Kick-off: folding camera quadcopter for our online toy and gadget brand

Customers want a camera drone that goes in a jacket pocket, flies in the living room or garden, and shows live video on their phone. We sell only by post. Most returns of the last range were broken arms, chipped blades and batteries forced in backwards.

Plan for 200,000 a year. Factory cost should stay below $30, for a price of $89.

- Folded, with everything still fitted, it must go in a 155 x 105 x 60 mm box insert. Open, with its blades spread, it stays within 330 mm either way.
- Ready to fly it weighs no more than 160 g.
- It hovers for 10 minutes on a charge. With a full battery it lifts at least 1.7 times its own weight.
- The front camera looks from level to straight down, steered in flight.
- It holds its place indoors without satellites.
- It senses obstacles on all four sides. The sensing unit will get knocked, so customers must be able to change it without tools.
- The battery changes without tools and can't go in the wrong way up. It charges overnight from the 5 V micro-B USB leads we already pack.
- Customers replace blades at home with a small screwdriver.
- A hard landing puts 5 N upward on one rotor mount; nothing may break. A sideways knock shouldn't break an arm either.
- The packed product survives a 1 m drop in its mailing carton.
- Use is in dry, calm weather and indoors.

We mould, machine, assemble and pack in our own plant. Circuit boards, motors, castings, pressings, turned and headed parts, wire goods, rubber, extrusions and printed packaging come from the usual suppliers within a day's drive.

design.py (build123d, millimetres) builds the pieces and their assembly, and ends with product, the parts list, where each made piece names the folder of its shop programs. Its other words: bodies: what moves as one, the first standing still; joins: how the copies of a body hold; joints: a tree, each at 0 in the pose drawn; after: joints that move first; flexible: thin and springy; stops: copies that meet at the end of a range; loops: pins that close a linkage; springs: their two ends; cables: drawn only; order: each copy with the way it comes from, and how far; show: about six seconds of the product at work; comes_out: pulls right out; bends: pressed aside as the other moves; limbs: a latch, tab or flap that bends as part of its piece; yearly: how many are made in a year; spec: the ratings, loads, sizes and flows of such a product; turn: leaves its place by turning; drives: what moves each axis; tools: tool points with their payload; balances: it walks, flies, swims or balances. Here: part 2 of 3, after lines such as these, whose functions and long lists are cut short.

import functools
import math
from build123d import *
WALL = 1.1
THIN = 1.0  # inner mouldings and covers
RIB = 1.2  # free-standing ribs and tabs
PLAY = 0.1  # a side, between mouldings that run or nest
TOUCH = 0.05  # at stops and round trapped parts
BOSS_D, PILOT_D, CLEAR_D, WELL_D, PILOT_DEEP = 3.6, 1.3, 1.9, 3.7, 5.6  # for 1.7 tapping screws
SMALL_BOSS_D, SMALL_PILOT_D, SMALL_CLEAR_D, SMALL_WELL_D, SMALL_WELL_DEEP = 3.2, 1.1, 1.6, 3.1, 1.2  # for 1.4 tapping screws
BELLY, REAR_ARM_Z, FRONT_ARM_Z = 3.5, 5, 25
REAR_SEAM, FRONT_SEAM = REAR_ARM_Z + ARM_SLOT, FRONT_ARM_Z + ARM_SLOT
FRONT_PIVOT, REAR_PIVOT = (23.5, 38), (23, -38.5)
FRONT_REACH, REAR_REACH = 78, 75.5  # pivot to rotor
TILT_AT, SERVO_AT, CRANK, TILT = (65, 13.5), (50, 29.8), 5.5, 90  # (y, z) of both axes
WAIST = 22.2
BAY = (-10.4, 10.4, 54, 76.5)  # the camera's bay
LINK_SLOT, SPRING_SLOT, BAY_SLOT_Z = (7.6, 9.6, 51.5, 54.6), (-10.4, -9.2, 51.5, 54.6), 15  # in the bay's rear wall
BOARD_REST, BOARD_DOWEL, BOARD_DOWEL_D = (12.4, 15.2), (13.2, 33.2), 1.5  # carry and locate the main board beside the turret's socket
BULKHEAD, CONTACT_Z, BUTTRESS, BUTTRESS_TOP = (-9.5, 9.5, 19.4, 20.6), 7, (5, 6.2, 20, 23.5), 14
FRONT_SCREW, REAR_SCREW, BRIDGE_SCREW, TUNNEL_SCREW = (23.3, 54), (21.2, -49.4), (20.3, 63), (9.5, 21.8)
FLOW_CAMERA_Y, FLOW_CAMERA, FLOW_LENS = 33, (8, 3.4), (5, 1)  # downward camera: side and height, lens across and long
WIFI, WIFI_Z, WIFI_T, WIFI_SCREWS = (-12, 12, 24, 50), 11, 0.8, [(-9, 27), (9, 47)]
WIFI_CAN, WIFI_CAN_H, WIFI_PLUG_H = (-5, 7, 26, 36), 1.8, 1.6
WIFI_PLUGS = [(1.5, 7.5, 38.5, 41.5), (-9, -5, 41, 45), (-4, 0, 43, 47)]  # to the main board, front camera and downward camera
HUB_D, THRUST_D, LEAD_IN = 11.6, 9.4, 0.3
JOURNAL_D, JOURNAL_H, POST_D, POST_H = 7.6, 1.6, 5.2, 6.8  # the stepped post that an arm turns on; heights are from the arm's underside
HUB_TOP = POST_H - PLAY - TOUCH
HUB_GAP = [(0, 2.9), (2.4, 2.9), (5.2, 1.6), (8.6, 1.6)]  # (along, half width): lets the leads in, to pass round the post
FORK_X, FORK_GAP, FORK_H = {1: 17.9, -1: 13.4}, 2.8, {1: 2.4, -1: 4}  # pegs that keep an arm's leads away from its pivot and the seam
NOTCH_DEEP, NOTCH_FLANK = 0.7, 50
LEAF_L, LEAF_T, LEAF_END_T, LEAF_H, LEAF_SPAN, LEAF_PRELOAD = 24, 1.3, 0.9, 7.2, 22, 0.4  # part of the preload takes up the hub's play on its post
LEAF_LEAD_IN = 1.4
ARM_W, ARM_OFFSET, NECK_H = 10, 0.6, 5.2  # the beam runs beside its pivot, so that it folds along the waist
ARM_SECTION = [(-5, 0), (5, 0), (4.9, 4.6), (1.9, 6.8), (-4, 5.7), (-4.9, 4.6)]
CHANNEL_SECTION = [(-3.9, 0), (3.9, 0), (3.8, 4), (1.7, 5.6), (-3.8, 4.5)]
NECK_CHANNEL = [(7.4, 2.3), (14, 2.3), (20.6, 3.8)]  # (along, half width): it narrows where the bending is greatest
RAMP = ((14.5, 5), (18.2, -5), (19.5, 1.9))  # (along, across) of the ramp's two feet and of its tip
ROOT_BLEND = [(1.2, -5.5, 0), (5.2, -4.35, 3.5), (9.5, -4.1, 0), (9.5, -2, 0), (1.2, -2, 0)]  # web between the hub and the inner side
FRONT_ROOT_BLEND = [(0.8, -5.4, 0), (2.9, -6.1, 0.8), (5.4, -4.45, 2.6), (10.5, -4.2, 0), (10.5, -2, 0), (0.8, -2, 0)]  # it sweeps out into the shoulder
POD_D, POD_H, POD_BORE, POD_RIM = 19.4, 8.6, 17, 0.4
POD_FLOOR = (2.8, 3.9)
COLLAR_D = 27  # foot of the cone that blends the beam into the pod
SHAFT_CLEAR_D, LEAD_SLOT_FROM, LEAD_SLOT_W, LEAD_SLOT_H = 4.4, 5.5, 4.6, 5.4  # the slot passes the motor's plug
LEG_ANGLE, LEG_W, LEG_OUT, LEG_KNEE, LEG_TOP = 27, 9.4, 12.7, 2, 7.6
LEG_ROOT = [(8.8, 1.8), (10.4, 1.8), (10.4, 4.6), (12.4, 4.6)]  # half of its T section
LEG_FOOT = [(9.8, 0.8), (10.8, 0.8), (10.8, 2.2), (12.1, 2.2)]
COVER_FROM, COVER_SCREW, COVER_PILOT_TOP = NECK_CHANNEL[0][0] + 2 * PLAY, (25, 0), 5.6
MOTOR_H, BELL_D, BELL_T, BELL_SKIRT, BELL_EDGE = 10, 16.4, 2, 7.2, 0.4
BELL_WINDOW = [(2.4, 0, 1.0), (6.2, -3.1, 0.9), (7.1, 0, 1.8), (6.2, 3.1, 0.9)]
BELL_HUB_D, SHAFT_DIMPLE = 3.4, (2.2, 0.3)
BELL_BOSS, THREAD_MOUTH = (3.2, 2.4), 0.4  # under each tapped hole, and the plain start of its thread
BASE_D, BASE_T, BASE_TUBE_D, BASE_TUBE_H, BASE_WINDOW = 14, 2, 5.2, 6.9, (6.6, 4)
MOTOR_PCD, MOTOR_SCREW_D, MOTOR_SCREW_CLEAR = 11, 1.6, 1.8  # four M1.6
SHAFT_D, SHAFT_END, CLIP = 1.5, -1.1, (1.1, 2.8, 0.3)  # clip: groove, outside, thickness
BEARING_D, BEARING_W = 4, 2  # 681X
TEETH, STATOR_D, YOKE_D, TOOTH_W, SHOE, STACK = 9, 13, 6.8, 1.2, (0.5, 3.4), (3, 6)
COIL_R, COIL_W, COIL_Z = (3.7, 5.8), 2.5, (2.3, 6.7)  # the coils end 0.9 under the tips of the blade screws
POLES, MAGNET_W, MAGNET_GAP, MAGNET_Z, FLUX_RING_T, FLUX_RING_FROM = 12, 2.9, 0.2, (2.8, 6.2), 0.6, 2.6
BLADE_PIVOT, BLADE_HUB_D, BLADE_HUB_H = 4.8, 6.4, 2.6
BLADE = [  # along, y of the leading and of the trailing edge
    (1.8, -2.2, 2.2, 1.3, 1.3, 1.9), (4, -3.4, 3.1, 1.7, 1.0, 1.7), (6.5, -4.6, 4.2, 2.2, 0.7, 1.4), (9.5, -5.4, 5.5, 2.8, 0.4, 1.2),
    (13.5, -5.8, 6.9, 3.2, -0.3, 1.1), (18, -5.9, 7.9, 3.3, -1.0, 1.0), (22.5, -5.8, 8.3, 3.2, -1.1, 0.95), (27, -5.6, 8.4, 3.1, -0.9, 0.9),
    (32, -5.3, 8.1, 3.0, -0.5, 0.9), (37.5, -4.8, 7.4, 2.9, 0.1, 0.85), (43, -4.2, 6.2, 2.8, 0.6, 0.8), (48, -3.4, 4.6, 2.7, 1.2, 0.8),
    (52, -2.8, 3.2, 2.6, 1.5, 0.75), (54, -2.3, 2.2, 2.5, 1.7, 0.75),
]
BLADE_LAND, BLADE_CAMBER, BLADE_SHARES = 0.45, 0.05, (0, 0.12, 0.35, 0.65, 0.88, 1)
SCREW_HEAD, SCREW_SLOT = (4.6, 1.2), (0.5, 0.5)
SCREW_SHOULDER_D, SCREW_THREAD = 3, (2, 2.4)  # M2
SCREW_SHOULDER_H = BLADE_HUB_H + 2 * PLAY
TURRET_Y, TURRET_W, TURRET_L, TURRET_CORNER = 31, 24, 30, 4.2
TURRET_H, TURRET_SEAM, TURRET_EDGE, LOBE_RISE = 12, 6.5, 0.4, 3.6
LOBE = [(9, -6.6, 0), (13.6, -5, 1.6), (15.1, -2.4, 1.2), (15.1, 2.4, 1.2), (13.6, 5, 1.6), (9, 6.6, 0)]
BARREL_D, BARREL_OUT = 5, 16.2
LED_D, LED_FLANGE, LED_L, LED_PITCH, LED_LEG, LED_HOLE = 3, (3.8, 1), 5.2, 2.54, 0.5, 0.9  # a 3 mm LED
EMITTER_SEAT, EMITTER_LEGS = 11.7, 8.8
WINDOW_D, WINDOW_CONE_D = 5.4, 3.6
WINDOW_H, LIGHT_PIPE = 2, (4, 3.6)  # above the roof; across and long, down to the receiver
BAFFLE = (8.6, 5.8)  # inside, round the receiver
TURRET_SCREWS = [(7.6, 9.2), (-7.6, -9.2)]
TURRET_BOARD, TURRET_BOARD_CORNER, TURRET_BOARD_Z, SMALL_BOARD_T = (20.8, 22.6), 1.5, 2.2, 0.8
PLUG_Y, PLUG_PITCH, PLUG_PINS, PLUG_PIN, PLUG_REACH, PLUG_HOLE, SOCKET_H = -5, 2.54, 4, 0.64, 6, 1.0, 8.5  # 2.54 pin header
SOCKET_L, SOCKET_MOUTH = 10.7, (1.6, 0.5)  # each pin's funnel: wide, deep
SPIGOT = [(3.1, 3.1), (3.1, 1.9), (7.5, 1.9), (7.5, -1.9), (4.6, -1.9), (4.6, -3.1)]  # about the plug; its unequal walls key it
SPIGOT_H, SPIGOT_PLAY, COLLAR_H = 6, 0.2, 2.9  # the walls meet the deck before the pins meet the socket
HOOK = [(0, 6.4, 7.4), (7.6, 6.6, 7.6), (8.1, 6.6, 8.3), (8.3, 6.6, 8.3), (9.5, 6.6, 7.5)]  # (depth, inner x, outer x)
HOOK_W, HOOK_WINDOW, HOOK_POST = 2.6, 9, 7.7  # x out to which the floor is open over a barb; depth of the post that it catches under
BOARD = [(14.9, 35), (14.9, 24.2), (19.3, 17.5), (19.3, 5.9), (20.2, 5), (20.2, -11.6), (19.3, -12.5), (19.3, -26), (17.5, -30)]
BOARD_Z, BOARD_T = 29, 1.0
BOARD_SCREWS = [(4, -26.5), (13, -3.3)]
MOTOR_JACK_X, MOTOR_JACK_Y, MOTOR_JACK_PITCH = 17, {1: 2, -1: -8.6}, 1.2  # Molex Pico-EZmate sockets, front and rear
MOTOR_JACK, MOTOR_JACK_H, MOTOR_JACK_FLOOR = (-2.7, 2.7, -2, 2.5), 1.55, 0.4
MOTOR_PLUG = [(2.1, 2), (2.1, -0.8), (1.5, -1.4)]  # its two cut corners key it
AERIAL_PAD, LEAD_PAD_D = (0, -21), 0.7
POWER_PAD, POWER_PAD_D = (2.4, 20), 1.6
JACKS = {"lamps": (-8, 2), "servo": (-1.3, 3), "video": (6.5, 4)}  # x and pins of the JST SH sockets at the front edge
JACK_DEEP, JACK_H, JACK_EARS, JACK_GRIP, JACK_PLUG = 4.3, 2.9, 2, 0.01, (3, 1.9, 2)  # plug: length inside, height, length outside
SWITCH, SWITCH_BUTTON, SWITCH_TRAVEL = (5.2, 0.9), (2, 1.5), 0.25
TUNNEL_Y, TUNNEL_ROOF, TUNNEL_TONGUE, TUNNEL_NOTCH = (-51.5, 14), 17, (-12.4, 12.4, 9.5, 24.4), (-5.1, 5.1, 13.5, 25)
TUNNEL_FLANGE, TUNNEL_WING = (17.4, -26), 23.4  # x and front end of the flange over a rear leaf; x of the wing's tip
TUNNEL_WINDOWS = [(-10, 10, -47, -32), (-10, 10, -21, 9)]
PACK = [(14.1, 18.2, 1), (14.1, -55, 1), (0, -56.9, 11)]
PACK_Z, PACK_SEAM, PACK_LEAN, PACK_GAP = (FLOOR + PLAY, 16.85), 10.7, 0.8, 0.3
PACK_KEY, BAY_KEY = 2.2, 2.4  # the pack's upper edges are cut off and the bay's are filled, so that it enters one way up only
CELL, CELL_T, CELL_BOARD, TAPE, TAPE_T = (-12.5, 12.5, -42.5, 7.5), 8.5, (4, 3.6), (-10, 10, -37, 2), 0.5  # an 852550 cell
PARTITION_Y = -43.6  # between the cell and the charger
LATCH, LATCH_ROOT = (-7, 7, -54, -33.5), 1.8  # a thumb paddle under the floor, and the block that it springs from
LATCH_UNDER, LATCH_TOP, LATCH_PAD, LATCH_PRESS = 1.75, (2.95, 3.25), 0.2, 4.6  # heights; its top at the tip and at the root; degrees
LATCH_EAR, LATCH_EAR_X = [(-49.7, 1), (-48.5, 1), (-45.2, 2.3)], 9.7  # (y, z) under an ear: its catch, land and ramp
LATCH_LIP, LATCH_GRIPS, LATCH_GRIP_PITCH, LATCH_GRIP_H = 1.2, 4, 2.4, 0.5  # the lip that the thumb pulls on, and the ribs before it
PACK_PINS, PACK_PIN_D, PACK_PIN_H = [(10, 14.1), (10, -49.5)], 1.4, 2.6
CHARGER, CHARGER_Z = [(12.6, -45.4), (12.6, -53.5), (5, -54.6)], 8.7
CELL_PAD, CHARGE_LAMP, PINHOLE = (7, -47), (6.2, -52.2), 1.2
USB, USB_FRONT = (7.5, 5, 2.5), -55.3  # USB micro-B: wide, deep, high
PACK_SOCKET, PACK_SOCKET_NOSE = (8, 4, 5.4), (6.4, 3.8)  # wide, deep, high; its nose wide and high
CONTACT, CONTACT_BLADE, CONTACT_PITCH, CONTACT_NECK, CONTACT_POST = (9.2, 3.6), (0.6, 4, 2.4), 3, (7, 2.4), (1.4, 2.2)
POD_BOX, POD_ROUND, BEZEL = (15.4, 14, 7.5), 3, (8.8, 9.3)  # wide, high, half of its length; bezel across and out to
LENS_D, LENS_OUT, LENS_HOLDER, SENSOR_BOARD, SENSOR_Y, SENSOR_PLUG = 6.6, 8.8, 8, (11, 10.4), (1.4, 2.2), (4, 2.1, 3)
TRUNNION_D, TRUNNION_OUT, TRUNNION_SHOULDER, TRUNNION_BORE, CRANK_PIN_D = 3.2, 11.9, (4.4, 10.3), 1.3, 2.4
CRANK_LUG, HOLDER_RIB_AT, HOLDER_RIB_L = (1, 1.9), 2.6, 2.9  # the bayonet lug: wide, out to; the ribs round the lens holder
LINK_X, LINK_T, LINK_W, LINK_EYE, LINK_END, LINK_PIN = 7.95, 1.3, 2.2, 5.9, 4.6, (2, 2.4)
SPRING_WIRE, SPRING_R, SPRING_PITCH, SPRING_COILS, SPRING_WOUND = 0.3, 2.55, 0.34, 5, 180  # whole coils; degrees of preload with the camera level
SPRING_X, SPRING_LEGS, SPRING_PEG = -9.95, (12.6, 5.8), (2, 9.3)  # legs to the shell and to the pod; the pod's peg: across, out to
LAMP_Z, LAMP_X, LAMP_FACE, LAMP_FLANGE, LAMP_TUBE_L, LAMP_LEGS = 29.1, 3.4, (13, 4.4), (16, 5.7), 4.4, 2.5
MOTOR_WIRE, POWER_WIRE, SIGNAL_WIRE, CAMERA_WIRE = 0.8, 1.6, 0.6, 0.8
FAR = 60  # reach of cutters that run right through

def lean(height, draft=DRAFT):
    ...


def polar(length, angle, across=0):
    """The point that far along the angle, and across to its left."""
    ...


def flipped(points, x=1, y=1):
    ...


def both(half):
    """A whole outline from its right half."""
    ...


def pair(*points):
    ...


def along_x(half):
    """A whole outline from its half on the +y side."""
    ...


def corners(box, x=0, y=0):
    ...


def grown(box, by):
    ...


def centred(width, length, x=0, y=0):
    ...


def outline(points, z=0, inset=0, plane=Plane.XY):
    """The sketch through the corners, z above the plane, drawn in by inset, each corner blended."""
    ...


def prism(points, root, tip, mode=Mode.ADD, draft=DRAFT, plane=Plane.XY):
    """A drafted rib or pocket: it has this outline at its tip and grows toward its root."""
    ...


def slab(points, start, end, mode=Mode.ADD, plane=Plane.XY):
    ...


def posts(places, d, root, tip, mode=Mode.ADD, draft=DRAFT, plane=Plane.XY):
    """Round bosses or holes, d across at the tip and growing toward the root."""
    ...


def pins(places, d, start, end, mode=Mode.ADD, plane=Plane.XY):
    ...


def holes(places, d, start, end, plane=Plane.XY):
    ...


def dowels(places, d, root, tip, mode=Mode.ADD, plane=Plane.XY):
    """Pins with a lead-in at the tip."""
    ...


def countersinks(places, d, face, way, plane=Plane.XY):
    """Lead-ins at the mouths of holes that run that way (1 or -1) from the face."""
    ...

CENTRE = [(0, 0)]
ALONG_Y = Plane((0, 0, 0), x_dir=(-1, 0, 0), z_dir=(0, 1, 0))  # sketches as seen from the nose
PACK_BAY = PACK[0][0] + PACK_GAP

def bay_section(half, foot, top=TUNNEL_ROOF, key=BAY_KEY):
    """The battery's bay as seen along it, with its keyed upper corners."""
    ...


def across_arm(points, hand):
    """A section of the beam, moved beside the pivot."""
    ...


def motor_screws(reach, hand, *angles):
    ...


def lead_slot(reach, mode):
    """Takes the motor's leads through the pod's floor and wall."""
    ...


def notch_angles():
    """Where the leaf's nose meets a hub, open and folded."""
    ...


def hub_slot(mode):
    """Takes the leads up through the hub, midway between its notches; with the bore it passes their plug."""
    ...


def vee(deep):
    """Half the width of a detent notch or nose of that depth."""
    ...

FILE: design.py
@functools.cache
def arm(reach, leg):
    """A right front or left rear arm: the pivot is the origin, the beam runs along x."""
    pod = [(reach, ARM_OFFSET)]
    with BuildPart() as beam:
        # Beam with a ridge, which a slanted ramp takes down to the flat neck
        slab(across_arm(ARM_SECTION, 1), 0, reach, plane=Plane.YZ)
        feet, tip = [Vector(x, ARM_OFFSET + y, NECK_H) for x, y in RAMP[:2]], Vector(RAMP[2][0], ARM_OFFSET + RAMP[2][1], max(z for _, z in ARM_SECTION))
        along, up = (feet[1] - feet[0]) * 0.3, (tip - feet[0]) * 1.5
        ends = [feet[0] - along * 3, feet[1] + along]
        loft([outline([(-1, ends[0].Y), *[(p.X + k * up.X, p.Y + k * up.Y) for p in ends], (-1, ends[1].Y)], NECK_H + k * up.Z) for k in (0, 1)], ruled=True, mode=Mode.SUBTRACT)
        # Cone from the ridge up to the pod's rim
        with BuildPart(mode=Mode.PRIVATE) as collar:
            with Locations((*pod[0], NECK_H - 1)):
                Cone(COLLAR_D / 2 + 1, POD_D / 2 - 2 * POD_RIM, POD_H - NECK_H + 1 - POD_RIM / 2, align=(Align.CENTER, Align.CENTER, Align.MIN))
            prism(corners((0, reach, ARM_OFFSET - ARM_W / 2 + 0.3, ARM_OFFSET + ARM_W / 2 - 0.3)), 0, POD_H, Mode.INTERSECT)
        add(collar.part)
    with BuildPart() as part:
        # Hub, blended into the beam's inner side
        posts(CENTRE, HUB_D - 2 * lean(NECK_H), 0, NECK_H)
        add(beam.part)
        prism(FRONT_ROOT_BLEND if leg else ROOT_BLEND, 0, NECK_H)
        pins(CENTRE, JOURNAL_D, NECK_H, HUB_TOP)
        with BuildSketch(Plane((*pod[0], 0), x_dir=(1, 0, 0), z_dir=(0, -1, 0))):
            Polygon((0, 0), (POD_D / 2, 0), (POD_D / 2 - lean(POD_H), POD_H - POD_RIM), (POD_D / 2 - lean(POD_H) - POD_RIM, POD_H), (0, POD_H), align=None)
        revolve(axis=Axis((*pod[0], 0), (0, 0, 1)))
        if leg:
            toward = Plane(pod[0], x_dir=polar(1, LEG_ANGLE), z_dir=(0, 0, 1))
            knee = lambda out, half: [(POD_D / 4, -half), (out - 0.8, -half, 0.8), (out + 0.3, 0, 3), (out - 0.8, half, 0.8), (POD_D / 4, half)]
            loft([outline(knee(out, half), z, 0, toward) for z, out, half in ((0, LEG_OUT + 0.6, LEG_W / 2), (LEG_KNEE, LEG_OUT + 0.5, LEG_W / 2 - 0.05), (LEG_TOP, POD_D / 2 - 0.6, LEG_W / 2 - 0.6))], ruled=True)
            loft([outline(along_x(half), z, 0, toward) for z, half in ((0, LEG_ROOT), (-FRONT_ARM_Z, LEG_FOOT))], ruled=True)
        # Channel and wire way
        with BuildPart(mode=Mode.PRIVATE) as channel:
            prism([(x, ARM_OFFSET + y) for x, y in along_x(NECK_CHANNEL)], 0, NECK_H - WALL)
            slab(across_arm(CHANNEL_SECTION, 1), NECK_CHANNEL[-1][0], reach, plane=Plane.YZ)
            posts(pod, POD_D - 2 * lean(POD_H), POD_H, POD_FLOOR[0], Mode.SUBTRACT)
            spot = (COVER_SCREW[0], ARM_OFFSET + COVER_SCREW[1])
            posts([spot], SMALL_BOSS_D, POD_H, SMALL_WELL_DEEP + THIN, Mode.SUBTRACT)
            prism(corners((spot[0] - THIN, spot[0] + THIN, spot[1], ARM_W)), POD_H, SMALL_WELL_DEEP + THIN + PLAY, Mode.SUBTRACT)
        add(channel.part, mode=Mode.SUBTRACT)
        holes([spot], SMALL_PILOT_D, 0, COVER_PILOT_TOP)
        posts(CENTRE, JOURNAL_D + 2 * PLAY - lean(NECK_H), 0, NECK_H - WALL, Mode.SUBTRACT, 0.6)
        countersinks(CENTRE, JOURNAL_D + 2 * PLAY, 0, 1)
        prism(along_x(HUB_GAP), 0, NECK_H - WALL, Mode.SUBTRACT)
        holes(CENTRE, POST_D + 2 * PLAY, 0, POD_H)
        hub_slot(Mode.SUBTRACT)
        # Motor seat
        posts(pod, POD_BORE, POD_H + 1, POD_FLOOR[1], Mode.SUBTRACT)
        holes(pod, POD_BORE + 2 * PLAY, 0, POD_FLOOR[0])
        lead_slot(reach, Mode.SUBTRACT)
        holes(pod, SHAFT_CLEAR_D, 0, POD_H)
        holes(motor_screws(reach, 1, 45, 135, 225, 315), MOTOR_SCREW_CLEAR, 0, POD_H)
        # Detent notches
        for angle in notch_angles():
            notch = [polar(HUB_D / 2 - NOTCH_DEEP, angle), *[polar(HUB_D / 2 + 0.5, angle, way * vee(NOTCH_DEEP + 0.5)) for way in (-1, 1)]]
            prism(notch, NECK_H + 0.1, -0.1, Mode.SUBTRACT, 0.6)
    return part.part


def mirrored(piece):
    with BuildPart() as other:
        add(piece)
        mirror(about=Plane.XZ, mode=Mode.REPLACE)
    return other.part


def make_front_right_arm():
    return arm(FRONT_REACH, True)


def make_front_left_arm():
    return mirrored(arm(FRONT_REACH, True))


def make_rear_left_arm():
    return arm(REAR_REACH, False)


def make_rear_right_arm():
    return mirrored(arm(REAR_REACH, False))


def arm_cover(reach):
    """Closes an arm's channel from below. It lies on the beam's middle line, and fits either hand."""
    wells = motor_screws(reach, 0, 45, 315)
    with BuildPart() as cover:
        with BuildSketch():
            half = [(max(x, COVER_FROM), y - PLAY) for x, y in NECK_CHANNEL] + [(reach, NECK_CHANNEL[-1][1] - PLAY)]
            Polygon(*flipped(half, 1, -1), *half[::-1], align=None)
            with Locations((reach, 0)):
                Circle(POD_BORE / 2)
        extrude(amount=THIN)
        pins(wells, WELL_D + 2 * THIN - 0.2, 0, POD_FLOOR[0])
        pins([(COVER_SCREW[0], 0)], SMALL_WELL_D + 2 * THIN, 0, SMALL_WELL_DEEP + THIN)
        holes(wells, WELL_D - 0.2, 0, POD_FLOOR[0] - WALL - PLAY)
        holes(wells, MOTOR_SCREW_CLEAR, 0, POD_FLOOR[0])
        holes([(COVER_SCREW[0], 0)], SMALL_WELL_D, 0, SMALL_WELL_DEEP)
        holes([(COVER_SCREW[0], 0)], SMALL_CLEAR_D, 0, POD_FLOOR[0])
    return cover.part


def make_front_arm_cover():
    return arm_cover(FRONT_REACH)


def make_rear_arm_cover():
    return arm_cover(REAR_REACH)


def make_detent_leaf():
    """Lies along x, with its nose toward +z. It is drawn straight, as moulded; the hub bends it by the preload."""
    nose = NOTCH_DEEP + PLAY + LEAF_PRELOAD
    with BuildPart() as leaf:
        # It tapers from the nose to both ends, so that it is stressed evenly
        slab(both([(LEAF_L / 2, -LEAF_T), (LEAF_L / 2, LEAF_END_T - LEAF_T), (vee(nose), 0), (0, nose, 0.35)]), -LEAF_H / 2, LEAF_H / 2, plane=Plane.XZ)
        for end in (1, -1):
            slab([(end * LEAF_H / 2, nose / 4), (end * LEAF_H / 2, nose), (end * (LEAF_H / 2 - LEAF_LEAD_IN), nose)], -nose, nose, Mode.SUBTRACT, Plane.YZ)
    return leaf.part


def blade_middle(x, lead, trail, z_lead, z_trail, thick):
    """Points of the cambered middle line at one station; the thick root has no camber."""
    chord = trail - lead
    return [Vector(x, lead + chord * share, z_lead + (z_trail - z_lead) * share + BLADE_CAMBER * chord * 4 * share * (1 - share) * (thick < 1.5)) for share in BLADE_SHARES]


def blade_section(*row):
    halves = [Vector(0, 0, BLADE_LAND + (row[-1] - BLADE_LAND) * (1 - (1 - 2 * share) ** 4)) / 2 for share in BLADE_SHARES]
    top, under = [[p + half * way for p, half in zip(blade_middle(*row), halves)] for way in (1, -1)]
    return Face(Wire([Edge.make_spline(top), Edge.make_line(top[-1], under[-1]), Edge.make_spline(under[::-1]), Edge.make_line(under[0], top[0])]))


@functools.cache
def make_blade_a():
    """Turns clockwise from above. The pivot is the origin, the bell's top is z = 0."""
    with BuildPart() as blade:
        loft([blade_section(*row) for row in BLADE])
        pins(CENTRE, BLADE_HUB_D, 0, BLADE_HUB_H)
        holes(CENTRE, SCREW_SHOULDER_D + 2 * PLAY, 0, BLADE_HUB_H)
    return blade.part


def make_blade_b():
    return mirrored(make_blade_a())


def shoulder_screw_profile(thread_d=SCREW_THREAD[0]):
    """(r, z) from the tip to the crown; the shoulder seats on z = 0."""
    thread, shoulder, head, top = thread_d / 2, SCREW_SHOULDER_D / 2, SCREW_HEAD[0] / 2, SCREW_SHOULDER_H + SCREW_HEAD[1]
    return [(0, -SCREW_THREAD[1]), (thread - 0.2, -SCREW_THREAD[1]), (thread, 0.2 - SCREW_THREAD[1]), (thread, 0), (shoulder, 0), (shoulder, SCREW_SHOULDER_H), (head, SCREW_SHOULDER_H), (head, top - 0.3), (head - 0.3, top), (0, top)]


def make_shoulder_screw():
    with BuildPart() as screw:
        with BuildSketch(Plane.XZ):
            Polygon(*shoulder_screw_profile(), align=None)
        revolve(axis=Axis.Z)
        with Locations((0, 0, SCREW_SHOULDER_H + SCREW_HEAD[1])):
            Box(2 * SCREW_HEAD[0], SCREW_SLOT[0], 2 * SCREW_SLOT[1], mode=Mode.SUBTRACT)
    return screw.part


def make_motor_base():
    """The mounting face is z = 0, the leads leave toward -x."""
    with BuildPart() as base:
        with BuildSketch():
            Circle(BASE_D / 2)
            with PolarLocations(BASE_WINDOW[0] + 0.6, 4):
                Circle(BASE_WINDOW[1] / 2, mode=Mode.SUBTRACT)
            with PolarLocations(MOTOR_PCD / 2, 4, 45):
                Circle(MOTOR_SCREW_D / 2, mode=Mode.SUBTRACT)
        extrude(amount=BASE_T)
        pins(CENTRE, BASE_TUBE_D, 0, BASE_TUBE_H)
        holes(CENTRE, BEARING_D - 1, 0, BASE_TUBE_H)
        holes(CENTRE, BEARING_D, 0, BEARING_W)
        holes(CENTRE, BEARING_D, BASE_TUBE_H, BASE_TUBE_H - BEARING_W)
    return base.part


def make_motor_bearing():
    with BuildPart() as bearing:
        pins(CENTRE, BEARING_D, 0, BEARING_W)
        holes(CENTRE, SHAFT_D + 0.03, 0, BEARING_W)
        with BuildSketch(Plane.XY, Plane.XY.offset(BEARING_W)):
            Circle(BEARING_D / 2 - 0.35)
            Circle(SHAFT_D / 2 + 0.35, mode=Mode.SUBTRACT)
        extrude(amount=0.15, both=True, mode=Mode.SUBTRACT)
    return bearing.part


def make_motor_stator():
    with BuildPart() as stator:
        with BuildSketch(Plane.XY.offset(STACK[0])):
            Circle(YOKE_D / 2)
            with PolarLocations(STATOR_D / 4, TEETH):
                Rectangle(STATOR_D / 2, TOOTH_W)
            with PolarLocations(STATOR_D / 2, TEETH):
                Rectangle(2 * SHOE[0] + 0.2, SHOE[1])
            Circle(STATOR_D / 2, mode=Mode.INTERSECT)
            Circle(BASE_TUBE_D / 2, mode=Mode.SUBTRACT)
        extrude(amount=STACK[1] - STACK[0])
    return stator.part


def make_motor_winding():
    with BuildPart() as winding:
        middle = sum(COIL_Z) / 2
        with BuildSketch(*[Plane((*polar(COIL_R[0], k * 360 / TEETH), middle), x_dir=polar(1, 90 + k * 360 / TEETH), z_dir=polar(1, k * 360 / TEETH)) for k in range(TEETH)]):
            SlotOverall(COIL_Z[1] - COIL_Z[0], COIL_W, rotation=90)
            Rectangle(TOOTH_W, STACK[1] - STACK[0] + 0.1, mode=Mode.SUBTRACT)
        extrude(amount=COIL_R[1] - COIL_R[0])
        with BuildSketch(Plane.XY.offset(COIL_Z[0] - 0.2)):  # the links from coil to coil
            Circle(COIL_R[0] + 0.8)
            Circle(COIL_R[0] + 0.3, mode=Mode.SUBTRACT)
        extrude(amount=0.6)
    return winding.part


def make_motor_magnets():
    """The flux ring with its twelve magnets."""
    with BuildPart() as ring:
        pins(CENTRE, BELL_D, FLUX_RING_FROM, BELL_SKIRT)
        holes(CENTRE, BELL_D - 2 * FLUX_RING_T, FLUX_RING_FROM, BELL_SKIRT)
        with BuildSketch(Plane.XY.offset(MAGNET_Z[0])):
            with PolarLocations(STATOR_D / 2 + MAGNET_GAP, POLES):
                Rectangle(BELL_D / 2 - STATOR_D / 2 - MAGNET_GAP - FLUX_RING_T / 2, MAGNET_W, align=(Align.MIN, Align.CENTER))
        extrude(amount=MAGNET_Z[1] - MAGNET_Z[0])
    return ring.part


def make_motor_bell():
    with BuildPart() as bell:
        pins(CENTRE, BELL_D, BELL_SKIRT, MOTOR_H)
        chamfer(bell.edges().sort_by(Axis.Z)[-1], BELL_EDGE)
        holes(CENTRE, BELL_D - 2 * FLUX_RING_T, BELL_SKIRT, MOTOR_H - BELL_T)
        pins(CENTRE, BELL_HUB_D, BASE_TUBE_H + TOUCH, MOTOR_H)
        for k in range(4):
            slab([(*polar(x, 45 + 90 * k, y), blend) for x, y, blend in BELL_WINDOW], MOTOR_H - BELL_T, MOTOR_H, Mode.SUBTRACT)
        pins(pair((BLADE_PIVOT, 0)), BELL_BOSS[0], MOTOR_H - BELL_BOSS[1], MOTOR_H)
        holes(pair((BLADE_PIVOT, 0)), SCREW_THREAD[0], 0, MOTOR_H)
        holes(CENTRE, SHAFT_D, 0, MOTOR_H)
        holes(CENTRE, SHAFT_DIMPLE[0], MOTOR_H - SHAFT_DIMPLE[1], MOTOR_H)
    return bell.part


def make_motor_shaft():
    """With the clip that keeps it in its bearings."""
    with BuildPart() as shaft:
        pins(CENTRE, SHAFT_D, SHAFT_END, MOTOR_H - SHAFT_DIMPLE[1])
        pins(CENTRE, CLIP[1], -TOUCH - CLIP[2], -TOUCH)
        slab(corners((SHAFT_D / 2 + 0.05, CLIP[1], -CLIP[0] / 2, CLIP[0] / 2)), SHAFT_END, 0, Mode.SUBTRACT)
    return shaft.part


def tapping_screw(d, length, head_d, head_h):
    """A pan head screw with a cross recess; the head bears on z = 0."""
    with BuildPart() as screw:
        with BuildSketch(Plane.XZ):
            Polygon((0, -length), (d / 10, -length), (d / 2, 0.8 * d - length), (d / 2, 0), (head_d / 2, 0), (head_d / 2, 0.55 * head_h), (head_d / 3, head_h), (0, head_h), align=None)
        revolve(axis=Axis.Z)
        with Locations((0, 0, head_h)):
            Box(0.55 * head_d, d / 4, head_h, mode=Mode.SUBTRACT)
            Box(d / 4, 0.55 * head_d, head_h, mode=Mode.SUBTRACT)
    return screw.part


def make_body_screw():
    return tapping_screw(1.7, 6, 3.2, 1.4)


def make_pivot_screw():
    return tapping_screw(1.7, 10, 3.2, 1.4)


def make_small_screw():
    return tapping_screw(1.4, 4, 2.6, 1.15)


def make_turret_screw():
    return tapping_screw(1.4, 5, 2.6, 1.15)


def machine_screw(length):
    """ISO 7045 M1.6."""
    with BuildPart() as screw:
        with BuildSketch(Plane.XZ):
            Polygon((0, -length), (0.6, -length), (0.8, 0.2 - length), (0.8, 0), (1.6, 0), (1.6, 0.6), (1, 1.3), (0, 1.3), align=None)
        revolve(axis=Axis.Z)
        with Locations((0, 0, 1.3)):
            Box(1.7, 0.4, 1.4, mode=Mode.SUBTRACT)
            Box(0.4, 1.7, 1.4, mode=Mode.SUBTRACT)
    return screw.part


def make_motor_screw():
    return machine_screw(3)


def make_pod_screw():
    return machine_screw(4)


def octagon(width, length, corner, blend=0):
    x, y = width / 2, length / 2
    return both([(x - corner, y, blend), (x, y - corner, blend), (x, corner - y, blend), (x - corner, -y, blend)])


BARRELS = [Plane((0, 0, TURRET_SEAM), x_dir=polar(1, a + 90), z_dir=polar(1, a)) for a in (0, 90, 180, 270)]


@functools.cache
def turret_skin(way, wall=0):
    """The turret's cap (way 1) or base (way -1) as a solid, or the room a wall inside it."""
    height = (TURRET_H - TURRET_SEAM if way > 0 else TURRET_SEAM) - wall
    with BuildPart() as skin:
        for points, rise in ((octagon(TURRET_W, TURRET_L, TURRET_CORNER, 0.5), height), (LOBE, LOBE_RISE - wall), (flipped(LOBE, -1), LOBE_RISE - wall)):
            edge = 0 if wall else TURRET_EDGE
            rings = [(0, 0), (rise - edge, lean(rise, 1))] + [(rise, lean(rise, 1) + edge)] * bool(edge)
            loft([outline(points, TURRET_SEAM + way * z, wall + inset) for z, inset in rings], ruled=True)
    return skin.part


def turret_half(way):
    """Shell, barrels and emitter seats of the cap or the base."""
    with BuildPart() as half:
        add(turret_skin(way))
        add(turret_skin(way, WALL), mode=Mode.SUBTRACT)
        for k, plane in enumerate(BARRELS):
            pins(CENTRE, BARREL_D, TURRET_L / 2 - 0.8, BARREL_OUT, plane=plane)
            rise = LOBE_RISE if k % 2 == 0 else TURRET_H - TURRET_SEAM if way > 0 else TURRET_SEAM
            seat = [polar(x, 90 * k, y) for x, y in corners((EMITTER_SEAT, EMITTER_SEAT + THIN, -BARREL_D / 2 - 0.2, BARREL_D / 2 + 0.2))]
            prism(seat, TURRET_SEAM + way * (rise - WALL / 2), TURRET_SEAM)
            holes(CENTRE, LED_D + 2 * TOUCH, EMITTER_SEAT - 0.5, BARREL_OUT, plane)
        split(bisect_by=Plane.XY.offset(TURRET_SEAM), keep=Keep.TOP if way > 0 else Keep.BOTTOM)
    return half.part


@functools.cache
def make_turret_cap():
    with BuildPart() as cap:
        add(turret_half(1))
        roof = TURRET_H - WALL
        posts(TURRET_SCREWS, SMALL_BOSS_D, roof, TURRET_BOARD_Z + SMALL_BOARD_T)
        holes(TURRET_SCREWS, SMALL_PILOT_D, 0, TURRET_BOARD_Z + SMALL_BOARD_T + PILOT_DEEP - 1)
        # A box round the receiver stands on the board, and keeps the emitters' light off it
        floor = TURRET_BOARD_Z + SMALL_BOARD_T
        prism(corners(grown(centred(*BAFFLE), THIN)), roof, floor)
        prism(corners(grown(centred(*BAFFLE), -lean(roof - floor))), floor, roof, Mode.SUBTRACT)
        holes(CENTRE, LIGHT_PIPE[0] + 2 * PLAY, roof, TURRET_H)
        for x, y in flipped(TURRET_SCREWS, -1):  # tabs that locate it in the base
            side = math.copysign(1, x)
            prism(corners((side * (TURRET_W / 2 - 2.6), side * (TURRET_W / 2 - WALL - 2 * PLAY), y - RIB / 2, y + RIB / 2)), roof, TURRET_SEAM - 1.2)
            prism(corners((side * (TURRET_W / 2 - 2), side * (TURRET_W / 2 - WALL / 2), y - RIB / 2, y + RIB / 2)), roof, TURRET_SEAM)
    return cap.part


def hook_windows(mode):
    """Open the floor over each barb, and run down to it."""
    (_, _, root), (neck, _, outer), (barb, *_) = HOOK[:3]
    for side in (1, -1):
        levels = [(depth, root + (outer - root) * depth / neck, barb - depth) for depth in (-WALL, barb)]
        loft([outline(flipped(corners((x, HOOK_WINDOW + lean(up, 3), *centred(0, HOOK_W + 2 * PLAY + 2 * lean(up), y=PLUG_Y)[2:])), side), -depth) for depth, x, up in levels], ruled=True, mode=mode)


@functools.cache
def make_turret_base():
    with BuildPart() as base:
        add(turret_half(-1))
        # Two walls that locate it in the deck and two hooks that hold it there
        for (x, outer), (_, inner) in (SPIGOT[:2], SPIGOT[:-3:-1]):
            wall = corners((-x, x, PLUG_Y + inner, PLUG_Y + outer))
            loft([outline(wall, -deep, lean(deep) + more) for deep, more in ((0, 0), (SPIGOT_H - 2 * LEAD_IN, 0), (SPIGOT_H, 2 * PLAY))], ruled=True)
        prism(corners(centred(PLUG_PINS * PLUG_PITCH + 3 * PLAY, PLUG_PITCH + 3 * PLAY, y=PLUG_Y)), 0, WALL, Mode.SUBTRACT)
        hook_windows(Mode.SUBTRACT)
        for side in (1, -1):
            loft([outline(flipped(corners((inner, outer, *centred(0, HOOK_W + 2 * lean(HOOK[-1][0] - depth), y=PLUG_Y)[2:])), side), -depth) for depth, inner, outer in HOOK], ruled=True)
        pins(TURRET_SCREWS, SMALL_WELL_D + 2 * THIN, 0, TURRET_BOARD_Z)
        pins(flipped(TURRET_SCREWS, -1), 2 * THIN, WALL, TURRET_BOARD_Z)
        holes(TURRET_SCREWS, SMALL_WELL_D, 0, SMALL_WELL_DEEP)
        holes(TURRET_SCREWS, SMALL_CLEAR_D, 0, TURRET_BOARD_Z)
    return base.part


def make_turret_window():
    """Its head stands on the cap at z = 0. The 45 degree hollow in it mirrors level light from all sides down the pipe to the receiver."""
    with BuildPart() as window:
        with BuildSketch(Plane.XZ):
            head, cone, pipe, length = WINDOW_D / 2, WINDOW_CONE_D / 2, LIGHT_PIPE[0] / 2, LIGHT_PIPE[1]
            Polygon((0, -length), (pipe - lean(length), -length), (pipe, 0), (head, 0), (head, WINDOW_H - LEAD_IN / 2), (head - LEAD_IN / 2, WINDOW_H), (cone, WINDOW_H), (0, WINDOW_H - cone), align=None)
        revolve(axis=Axis.Z)
    return window.part


def led(legs):
    """A 3 mm LED along z; the front of its flange is z = 0."""
    with BuildPart() as lamp:
        pins(CENTRE, LED_D, 0, LED_L - LED_FLANGE[1])
        fillet(lamp.edges().sort_by(Axis.Z)[-1], LED_D / 2 - 0.1)
        pins(CENTRE, LED_FLANGE[0], -LED_FLANGE[1], 0)
        for x, _ in pair((LED_PITCH / 2, 0)):
            slab(corners(centred(LED_LEG, LED_LEG, x)), -LED_FLANGE[1] - legs, -LED_FLANGE[1])
    return lamp.part


def make_emitter():
    """Its legs are bent down through the board."""
    bend = EMITTER_SEAT - EMITTER_LEGS
    with BuildPart() as emitter:
        add(led(bend - LED_FLANGE[1] + LED_LEG / 2))
        for x, _ in pair((LED_PITCH / 2, 0)):
            slab(corners((x - LED_LEG / 2, x + LED_LEG / 2, TURRET_BOARD_Z - 0.6 - TURRET_SEAM, 0)), -bend - LED_LEG / 2, -bend + LED_LEG / 2)
    return emitter.part


def make_lamp():
    return led(LAMP_LEGS)


def plug_pins(y=0):
    return [((k - (PLUG_PINS - 1) / 2) * PLUG_PITCH, y) for k in range(PLUG_PINS)]


def make_turret_plug():
    """Hangs under its board at z = 0."""
    with BuildPart() as plug:
        slab(corners(centred(PLUG_PINS * PLUG_PITCH, PLUG_PITCH)), -PLUG_PITCH, 0)
        for x, _ in plug_pins():
            slab(corners(centred(PLUG_PIN, PLUG_PIN, x)), -PLUG_PITCH - PLUG_REACH, SMALL_BOARD_T + 0.8)
    return plug.part


def make_turret_socket():
    """Stands on its board at z = 0."""
    with BuildPart() as socket:
        slab(corners(centred(SOCKET_L, PLUG_PITCH)), 0, SOCKET_H)
        for x, _ in plug_pins():
            loft([outline(corners(centred(wide, wide, x)), SOCKET_H - deep) for wide, deep in ((SOCKET_MOUTH[0], 0), (PLUG_PIN, SOCKET_MOUTH[1]))], ruled=True, mode=Mode.SUBTRACT)
            slab(corners(centred(PLUG_PIN + 0.02, PLUG_PIN + 0.02, x)), SOCKET_H - PLUG_REACH, SOCKET_H, Mode.SUBTRACT)
            slab(corners(centred(PLUG_PIN, PLUG_PIN / 2, x)), -BOARD_T - 1.5, 0)
    return socket.part


def board(points, thickness, *drilled):
    """A bare board; drilled gives (places, diameter)."""
    with BuildPart() as bare:
        slab(points, 0, thickness)
        for places, d in drilled:
            holes(places, d, 0, thickness)
    return bare.part


def emitter_pads():
    return [polar(EMITTER_LEGS, 90 * k, side * LED_PITCH / 2) for k in range(4) for side in (1, -1)]


def make_turret_board():
    return board(octagon(*TURRET_BOARD, TURRET_BOARD_CORNER), SMALL_BOARD_T, (TURRET_SCREWS, SMALL_CLEAR_D), (plug_pins(PLUG_Y), PLUG_HOLE), (emitter_pads(), LED_HOLE))


def make_main_board():
    return board(both(BOARD), BOARD_T, (pair(*BOARD_SCREWS), CLEAR_D), (plug_pins(TURRET_Y + PLUG_Y), PLUG_HOLE), (pair(BOARD_DOWEL), BOARD_DOWEL_D + 2 * TOUCH), (pair(POWER_PAD), POWER_PAD_D), ([AERIAL_PAD], LEAD_PAD_D))


def make_charger_board():
    return board(both(CHARGER), SMALL_BOARD_T, (pair(PACK_PINS[1]), PACK_PIN_D + 2 * PLAY), (pair(CELL_PAD), LEAD_PAD_D))

def jack(ways):
    """A JST SH side-entry socket, 1.0 pitch: it stands on z = 0 with its mouth at y = 0."""
    with BuildPart() as socket:
        slab(corners(centred(ways + JACK_EARS, JACK_DEEP, y=-JACK_DEEP / 2)), 0, JACK_H)
        slab(corners(centred(ways + 1 - 2 * JACK_GRIP, JACK_PLUG[1] - 2 * JACK_GRIP, y=JACK_H / 2)), -JACK_PLUG[0], 0, Mode.SUBTRACT, ALONG_Y)
    return socket.part


def jack_plug(ways):
    with BuildPart() as plug:
        slab(corners(centred(ways + 1, JACK_PLUG[1], y=JACK_H / 2)), -JACK_PLUG[0], 0.2, plane=ALONG_Y)
        slab(corners(centred(ways + JACK_EARS, JACK_H - 0.1, y=JACK_H / 2)), 0.2, JACK_PLUG[2], plane=ALONG_Y)
    return plug.part


def make_lamp_socket():
    return jack(JACKS["lamps"][1])


def make_servo_socket():
    return jack(JACKS["servo"][1])


def make_video_socket():
    return jack(JACKS["video"][1])


def make_lamp_plug():
    return jack_plug(JACKS["lamps"][1])


def make_servo_plug():
    return jack_plug(JACKS["servo"][1])


def make_video_plug():
    return jack_plug(JACKS["video"][1])


def motor_plug(more, mode):
    """The plug lies in its socket's tray, with its leads over the low wall at +y."""
    extrude(outline(both(MOTOR_PLUG), MOTOR_JACK_FLOOR, -more), MOTOR_JACK_H - MOTOR_JACK_FLOOR, dir=(0, 0, 1), mode=mode)
    slab(corners((-1.5 * MOTOR_JACK_PITCH, 1.5 * MOTOR_JACK_PITCH, 0, MOTOR_JACK[3])), MOTOR_JACK_H - MOTOR_WIRE - PLAY, MOTOR_JACK_H, mode)


def make_motor_socket():
    """Molex 78171-0003: it stands on z = 0, and its plug is pressed in from above."""
    with BuildPart() as socket:
        slab(corners(MOTOR_JACK), 0, MOTOR_JACK_H)
        motor_plug(-JACK_GRIP, Mode.SUBTRACT)
    return socket.part


def make_motor_plug():
    with BuildPart() as plug:
        motor_plug(0, Mode.ADD)
    return plug.part


def make_key_switch():
    with BuildPart() as switch:
        slab(octagon(SWITCH[0], SWITCH[0], 0.8), 0, SWITCH[1])
        holes(CENTRE, SWITCH_BUTTON[0] + 0.06, 0.3, SWITCH[1])
    return switch.part


def make_key_button():
    with BuildPart() as button:
        pins(CENTRE, SWITCH_BUTTON[0], 0.3 + SWITCH_TRAVEL, SWITCH_BUTTON[1])
    return button.part


def tunnel_bay(mode):
    slab(bay_section(PACK_BAY + PLAY, REAR_SEAM), -2 * FAR, FAR, mode, ALONG_Y)


@functools.cache
def make_battery_tunnel():
    """Roofs the battery bay and carries the main board."""
    top, flange = TUNNEL_ROOF + THIN, REAR_SEAM + THIN
    with BuildPart() as tunnel:
        with BuildPart(mode=Mode.PRIVATE) as roof:
            slab(bay_section(PACK_BAY + PLAY + THIN, REAR_SEAM, top, BAY_KEY + 0.55 * THIN), -FAR, FAR, plane=ALONG_Y)
            prism(corners((-WAIST, WAIST, *TUNNEL_Y)), REAR_SEAM, top, Mode.INTERSECT)
        add(roof.part)
        wing = [(PACK_BAY, TUNNEL_FLANGE[1]), (TUNNEL_FLANGE[0], TUNNEL_FLANGE[1]), (TUNNEL_FLANGE[0], REAR_SCREW[1] + 3.4), (TUNNEL_WING, REAR_SCREW[1] + 2.2, 1), (TUNNEL_WING, TUNNEL_Y[0], 1.5), (PACK_BAY, TUNNEL_Y[0])]
        for side in (1, -1):
            slab(flipped(wing, side), REAR_SEAM, flange)
            for way in (1, -1):  # the fork for a rear arm's leads
                prism(corners(centred(RIB, RIB, side * FORK_X[-1], REAR_PIVOT[1] + way * (FORK_GAP + RIB + PLAY) / 2)), TUNNEL_ROOF - BAY_KEY, top + FORK_H[-1])
        posts(pair(*BOARD_SCREWS), BOSS_D - 0.2, TUNNEL_ROOF - BAY_KEY, BOARD_Z)
        tunnel_bay(Mode.SUBTRACT)
        slab([(*p, 2) for p in corners(TUNNEL_TONGUE)], TUNNEL_ROOF, top)
        for window in TUNNEL_WINDOWS:
            slab([(*p, 3) for p in corners(window)], TUNNEL_ROOF, top, Mode.SUBTRACT)
        slab(corners(TUNNEL_NOTCH), TUNNEL_ROOF, top, Mode.SUBTRACT)
        holes(pair(*BOARD_SCREWS), PILOT_D, BOARD_Z, BOARD_Z - PILOT_DEEP)
        holes(pair(TUNNEL_SCREW, REAR_SCREW), CLEAR_D, REAR_SEAM, top)
    return tunnel.part


@functools.cache
def pack_skin(way, wall=0):
    """The battery's lid (way 1) or tray (way -1) as a solid, or the room a wall inside it."""
    far = PACK_Z[way > 0] - way * wall
    end = [(x, y + PACK_LEAN * (y < 0), blend) for x, y, blend in PACK]
    with BuildPart() as skin:
        loft([outline(both(PACK), PACK_SEAM, wall), outline(both(end), far, wall + lean(far - PACK_SEAM))], ruled=True)
        if way > 0:
            edge = PACK[0][0] - lean(far - PACK_SEAM) - PACK_KEY - wall * (math.sqrt(2) - 1)
            for side in (1, -1):
                slab(flipped([(edge - 1, far + 1), (edge + 2 * PACK_KEY, far + 1), (edge + 2 * PACK_KEY, far - 2 * PACK_KEY)], side), -FAR, FAR, Mode.SUBTRACT, ALONG_Y)
    return skin.part


def pack_ports(mode):
    """Openings for the battery's two sockets and its charge lamp, across the seam."""
    slab(corners(centred(PINHOLE, PINHOLE, -CHARGE_LAMP[0], PACK_SEAM)), PACK[2][1] - 1, USB_FRONT + 1.5, mode, ALONG_Y)
    slab(corners(centred(PACK_SOCKET_NOSE[0] + 2 * PLAY, PACK_SOCKET_NOSE[1] + 2 * PLAY, y=PACK_SEAM)), PACK[0][1] - 1.5, PACK[0][1] + 1, mode, ALONG_Y)
    slab(corners(centred(USB[0] + 4 * PLAY, USB[2] + 4 * PLAY, y=CHARGER_Z + SMALL_BOARD_T + USB[2] / 2)), PACK[2][1] - 1, USB_FRONT + 1.5, mode, ALONG_Y)


def latch_gap(half, mode):
    """The room between the paddle and the floor: it widens toward the tail, where its slide leaves."""
    tip, root = LATCH[2:]
    faces = ((LATCH_TOP[1], LATCH_TOP[0]), (PACK_Z[0] - LATCH_PAD, PACK_Z[0]))
    under, over = [[(y, at_root + (at_tip - at_root) * (y - root) / (tip - root)) for y in (root, -2 * FAR)] for at_root, at_tip in faces]
    slab(under + over[::-1], -half, half, mode, Plane.YZ)


@functools.cache
def make_battery_tray():
    floor, (left, right, tip, root) = PACK_Z[0] + THIN, LATCH
    with BuildPart() as latch:  # the thumb presses the paddle up, which lifts its ears over the shell's lugs, and pulls on its lip
        slab(corners((left, right, tip, root + LATCH_ROOT)), LATCH_UNDER, PACK_Z[0])
        ear = [(LATCH_EAR[0][0], LATCH_TOP[1]), *LATCH_EAR, (LATCH_EAR[-1][0], LATCH_TOP[1])]
        for side in (1, -1):
            slab(ear, side * right, side * LATCH_EAR_X, plane=Plane.YZ)
        slab(corners((-LATCH_EAR_X, LATCH_EAR_X, tip, root)), PACK_Z[0] - LATCH_PAD, PACK_Z[0])
        latch_gap(LATCH_EAR_X, Mode.SUBTRACT)
        slab(corners((left, right, tip, tip + LATCH_LIP)), LATCH_UNDER - LATCH_LIP, LATCH_UNDER)
        for k in range(1, LATCH_GRIPS + 1):
            slab(corners(centred(right - left - 2 * THIN, THIN, y=tip + LATCH_LIP + k * LATCH_GRIP_PITCH)), LATCH_UNDER - LATCH_GRIP_H, LATCH_UNDER)
    with BuildPart() as tray:
        add(pack_skin(-1))
        add(pack_skin(-1, THIN), mode=Mode.SUBTRACT)
        pack_ports(Mode.SUBTRACT)
        for place, top in zip(PACK_PINS, (PACK_SEAM, CHARGER_Z)):
            posts(pair(place), BOSS_D, floor, top)
            holes(pair(place), PACK_PIN_D + 2 * PLAY, top, top - PACK_PIN_H - 0.3)
        back = PACK[0][1] - THIN - PLAY - PACK_SOCKET[1] - PLAY
        prism(corners((-PACK_SOCKET[0] / 2, PACK_SOCKET[0] / 2, back - RIB, back)), floor, PACK_SEAM)
        prism(corners(centred(2 * PACK[0][0] - THIN, RIB, y=PARTITION_Y)), floor, PACK_SEAM)
        add(latch.part)
    return tray.part


@functools.cache
def make_battery_lid():
    roof = PACK_Z[1] - THIN
    with BuildPart() as lid:
        add(pack_skin(1))
        add(pack_skin(1, THIN), mode=Mode.SUBTRACT)
        pack_ports(Mode.SUBTRACT)
        for place, foot, seat in zip(PACK_PINS, (PACK_SEAM, CHARGER_Z + SMALL_BOARD_T), (PACK_SEAM, CHARGER_Z)):
            posts(pair(place), BOSS_D - 1, roof, foot)
            pins(pair(place), PACK_PIN_D, foot, seat - PACK_PIN_H + 0.6)
    return lid.part


def make_cell():
    """With its protection board under tape at the front."""
    with BuildPart() as cell:
        slab(corners(CELL), 0, CELL_T)
        fillet(cell.edges().filter_by(Axis.Y), 0.3 * CELL_T)
        slab(corners(centred(CELL[1] - CELL[0] - 2, CELL_BOARD[1], y=CELL_T / 2)), CELL[3], CELL[3] + CELL_BOARD[0], plane=ALONG_Y)
    return cell.part


def make_cell_tape():
    with BuildPart() as tape:
        slab(corners(TAPE), 0, TAPE_T)
    return tape.part


def contact_blades(more, mode):
    for x, _ in pair((CONTACT_PITCH / 2, 0)):
        slab(corners(centred(CONTACT_BLADE[0] + more, CONTACT_BLADE[2] + more, x, PACK_SEAM)), PACK[0][1] - CONTACT_BLADE[1] - more, PACK[0][1] + 1, mode, ALONG_Y)


def make_battery_socket():
    wall = PACK[0][1] - THIN - PLAY
    with BuildPart() as socket:
        slab(corners(centred(PACK_SOCKET[0], PACK_SOCKET[2], y=PACK_SEAM)), wall - PACK_SOCKET[1], wall, plane=ALONG_Y)
        slab(corners(centred(*PACK_SOCKET_NOSE, y=PACK_SEAM)), wall, PACK[0][1], plane=ALONG_Y)
        contact_blades(TOUCH, Mode.SUBTRACT)
    return socket.part


def make_battery_contacts():
    """Two blades in a body that hangs under the main board on its solder posts, and slides down into the bulkhead."""
    middle, top = sum(BULKHEAD[2:]) / 2, TUNNEL_ROOF - 2 * PLAY
    with BuildPart() as contacts:
        slab(corners((-CONTACT[0] / 2, CONTACT[0] / 2, PACK[0][1] + TOUCH, middle + CONTACT[1] / 2)), CONTACT_Z, top)
        for side in (1, -1):
            groove = corners(centred(2 * THIN, BULKHEAD[3] - BULKHEAD[2] + 2 * lean(TUNNEL_ROOF - CONTACT_Z) + PLAY, side * CONTACT[0] / 2, middle))
            loft([outline(groove, z, -more) for z, more in ((CONTACT_Z, 2 * LEAD_IN), (CONTACT_Z + THIN, 0), (top, 0))], ruled=True, mode=Mode.SUBTRACT)
        contact_blades(0, Mode.ADD)
        slab(corners(centred(*CONTACT_NECK, y=middle)), top, BOARD_Z)
        pins(pair(POWER_PAD), CONTACT_POST[0], BOARD_Z, BOARD_Z + CONTACT_POST[1])
    return contacts.part


def make_charging_socket():
    """USB micro-B: it stands on z = 0 with its mouth at y = 0."""
    wide, deep, high = USB
    mouth = both([(wide / 2 - 1.1, 0), (wide / 2, 1), (wide / 2, high, 0.3)])
    with BuildPart() as socket:
        slab(mouth, 0, deep, plane=ALONG_Y)
        extrude(outline(mouth, 0, 0.3, ALONG_Y), 3.5, dir=(0, 1, 0), mode=Mode.SUBTRACT)
        slab(corners(centred(5, 0.6, y=high - 0.9)), 0.7, 3.5, plane=ALONG_Y)
    return socket.part


def make_video_module():
    """WiFi video board with its shield and three plugged sockets."""
    with BuildPart() as module:
        slab([(*p, 1) for p in corners(WIFI)], 0, WIFI_T)
        slab(corners(WIFI_CAN), WIFI_T, WIFI_T + WIFI_CAN_H)
        for box in WIFI_PLUGS:
            slab(corners(box), WIFI_T, WIFI_T + WIFI_PLUG_H)
        holes(WIFI_SCREWS, SMALL_CLEAR_D, 0, WIFI_T)
    return module.part


def make_flow_camera():
    """Looks down from z = 0."""
    with BuildPart() as camera:
        slab(corners(centred(FLOW_CAMERA[0], FLOW_CAMERA[0])), 0, FLOW_CAMERA[1])
        pins(CENTRE, FLOW_LENS[0], -FLOW_LENS[1], 0)
        with Locations((0, 0, -FLOW_LENS[1])):
            Cone(FLOW_LENS[0] / 3, FLOW_LENS[0] / 6, 0.4, align=(Align.CENTER, Align.CENTER, Align.MIN), mode=Mode.SUBTRACT)
    return camera.part


def make_front_camera():
    """About the tilt axis, looking along +y."""
    front = POD_BOX[2] - WALL
    with BuildPart() as camera:
        slab(corners(centred(*SENSOR_BOARD)), *SENSOR_Y, plane=ALONG_Y)
        slab(corners(centred(LENS_HOLDER, LENS_HOLDER)), SENSOR_Y[1], front, plane=ALONG_Y)
        slab(corners(centred(SENSOR_PLUG[0], SENSOR_PLUG[2])), SENSOR_Y[0] - SENSOR_PLUG[1], SENSOR_Y[0], plane=ALONG_Y)
        pins(CENTRE, LENS_D, front, LENS_OUT, plane=ALONG_Y)
        with Locations(ALONG_Y.offset(LENS_OUT)):
            Cone(LENS_D / 6, LENS_D / 3, 0.6, align=(Align.CENTER, Align.CENTER, Align.MAX), mode=Mode.SUBTRACT)
    return camera.part


@functools.cache
def pod_skin(way, wall=0):
    """The camera pod's front (way 1) or back (way -1) as a solid, or the room a wall inside it."""
    with BuildPart() as skin:
        with BuildSketch(ALONG_Y):
            RectangleRounded(POD_BOX[0] - 2 * wall, POD_BOX[1] - 2 * wall, POD_ROUND + 0.2 - wall)
        extrude(amount=POD_BOX[2] - wall, dir=(0, way, 0), taper=1)
        fillet(skin.faces().sort_by(Axis.Y)[-(way > 0)].edges(), POD_ROUND - 0.8 - wall)
    return skin.part


def pod_half(way):
    """A cup with its halves of the trunnions, of the crank pin and of the spring's peg. The front one has the lug that keeps the link on."""
    with BuildPart() as half:
        add(pod_skin(way))
        pins(CENTRE, TRUNNION_D, -TRUNNION_OUT, TRUNNION_OUT, plane=Plane.YZ)
        for side in (1, -1):
            dowels(CENTRE, TRUNNION_SHOULDER[0], 0, side * TRUNNION_SHOULDER[1], plane=Plane.YZ)
        inside = POD_BOX[0] / 2 - WALL - THIN
        pins([(0, -CRANK)], CRANK_PIN_D, inside, TRUNNION_SHOULDER[1], plane=Plane.YZ)
        slab(corners((0, CRANK_LUG[1], -CRANK - CRANK_LUG[0] / 2, -CRANK + CRANK_LUG[0] / 2)), LINK_X + LINK_T + PLAY + TOUCH, TRUNNION_SHOULDER[1], plane=Plane.YZ)
        pins([(0, -CRANK)], SPRING_PEG[0], -inside, -SPRING_PEG[1], plane=Plane.YZ)
        add(pod_skin(way, WALL), mode=Mode.SUBTRACT)
        holes(CENTRE, TRUNNION_BORE, -TRUNNION_OUT, 0, Plane.YZ)
        split(bisect_by=ALONG_Y, keep=Keep.TOP if way > 0 else Keep.BOTTOM)
    return half.part


@functools.cache
def make_camera_front():
    """Its eight ribs seat the square lens holder without play, which keeps the horizon level."""
    seat, half = POD_BOX[2] - WALL, LENS_HOLDER / 2
    rib = [(half, POD_BOX[2]), (half, seat - HOLDER_RIB_L + LEAD_IN), (half + LEAD_IN, seat - HOLDER_RIB_L), (POD_BOX[0], seat - HOLDER_RIB_L), (POD_BOX[0], POD_BOX[2])]
    with BuildPart() as ribs:
        for angle in (0, 90, 180, 270):
            for at in (HOLDER_RIB_AT, -HOLDER_RIB_AT):
                slab(rib, at - THIN / 2, at + THIN / 2, plane=Plane.XY.rotated((0, angle, 0)))
        add(pod_skin(1, WALL / 2), mode=Mode.INTERSECT)
    with BuildPart() as front:
        add(pod_half(1))
        add(ribs.part)
        posts(CENTRE, BEZEL[0], POD_BOX[2] - WALL / 2, BEZEL[1], draft=5, plane=ALONG_Y)
        holes(CENTRE, LENS_D + 2 * PLAY, 0, BEZEL[1], ALONG_Y)
    return front.part


@functools.cache
def make_camera_back():
    """Its eight ribs locate the front half both ways, and back the sensor's board."""
    with BuildPart() as back:
        add(pod_half(-1))
        for angle, across in ((0, POD_BOX[0]), (90, POD_BOX[1]), (180, POD_BOX[0]), (270, POD_BOX[1])):
            inside = across / 2 - WALL
            for at in (HOLDER_RIB_AT, -HOLDER_RIB_AT):
                rib = lambda start, end: [polar(out, angle, aside) for out, aside in corners((start, end, at - THIN / 2, at + THIN / 2))]
                prism(rib(inside - 1.6, inside - TOUCH), WALL / 2 - POD_BOX[2], SENSOR_Y[0] - TOUCH, plane=ALONG_Y)
                prism(rib(inside - 1, inside + WALL / 3), 2 * WALL - POD_BOX[2], 0, plane=ALONG_Y)
    return back.part


LINK_L = math.dist(TILT_AT, SERVO_AT)


def make_tilt_link():
    """Lies flat along x: an eye on the crank pin, and a pin in the horn. Its keyway passes the pin's lug only when it is turned far out of its range."""
    with BuildPart() as link:
        with BuildSketch():
            Polygon(*corners((0, LINK_L, -LINK_W / 2, LINK_W / 2)), align=None)
            Circle(LINK_EYE / 2)
            with Locations((LINK_L, 0)):
                Circle(LINK_END / 2)
            Circle(CRANK_PIN_D / 2 + PLAY, mode=Mode.SUBTRACT)
            Rectangle(CRANK_LUG[0] + 2 * PLAY, CRANK_LUG[1] + PLAY, align=(Align.CENTER, Align.MAX), mode=Mode.SUBTRACT)
        extrude(amount=LINK_T)
        dowels([(LINK_L, 0)], LINK_PIN[0], LINK_T, LINK_T + LINK_PIN[1])
    return link.part


# The spring's legs leave its coil where they lie on the floor of the shell's slot and against the pod's peg; angles about x, from +y
SPRING_REST = Vector(BAY[2] - TILT_AT[0], BAY_SLOT_Z + SPRING_WIRE / 2 - TILT_AT[1])
SPRING_FROM = math.degrees(math.atan2(SPRING_REST.Y, SPRING_REST.X) + math.acos(SPRING_R / SPRING_REST.length))
SPRING_TO = 180 + math.degrees(math.asin((SPRING_R + SPRING_PEG[0] / 2 + SPRING_WIRE / 2) / CRANK))
SPRING_TURNS = SPRING_COILS + (SPRING_TO - SPRING_FROM) % 360 / 360


def spring_line():
    """The middle of the spring's wire: the shell's leg, the coil about z, and the pod's leg."""
    coil = Edge.make_helix(SPRING_PITCH, SPRING_PITCH * SPRING_TURNS, SPRING_R)
    return Wire([Edge.make_line(coil @ 0 - coil % 0 * SPRING_LEGS[0], coil @ 0), coil, Edge.make_line(coil @ 1, coil @ 1 + coil % 1 * SPRING_LEGS[1])])


def make_tilt_spring():
    """Presses the camera nose down by 2.5 to 1.3 N mm, which takes up the play of the pins and of the servo's gears."""
    line = spring_line()
    with BuildPart() as spring:
        with BuildSketch(Plane(line @ 0, z_dir=line % 0)):
            Circle(SPRING_WIRE / 2)
        sweep(path=line)
    return spring.part
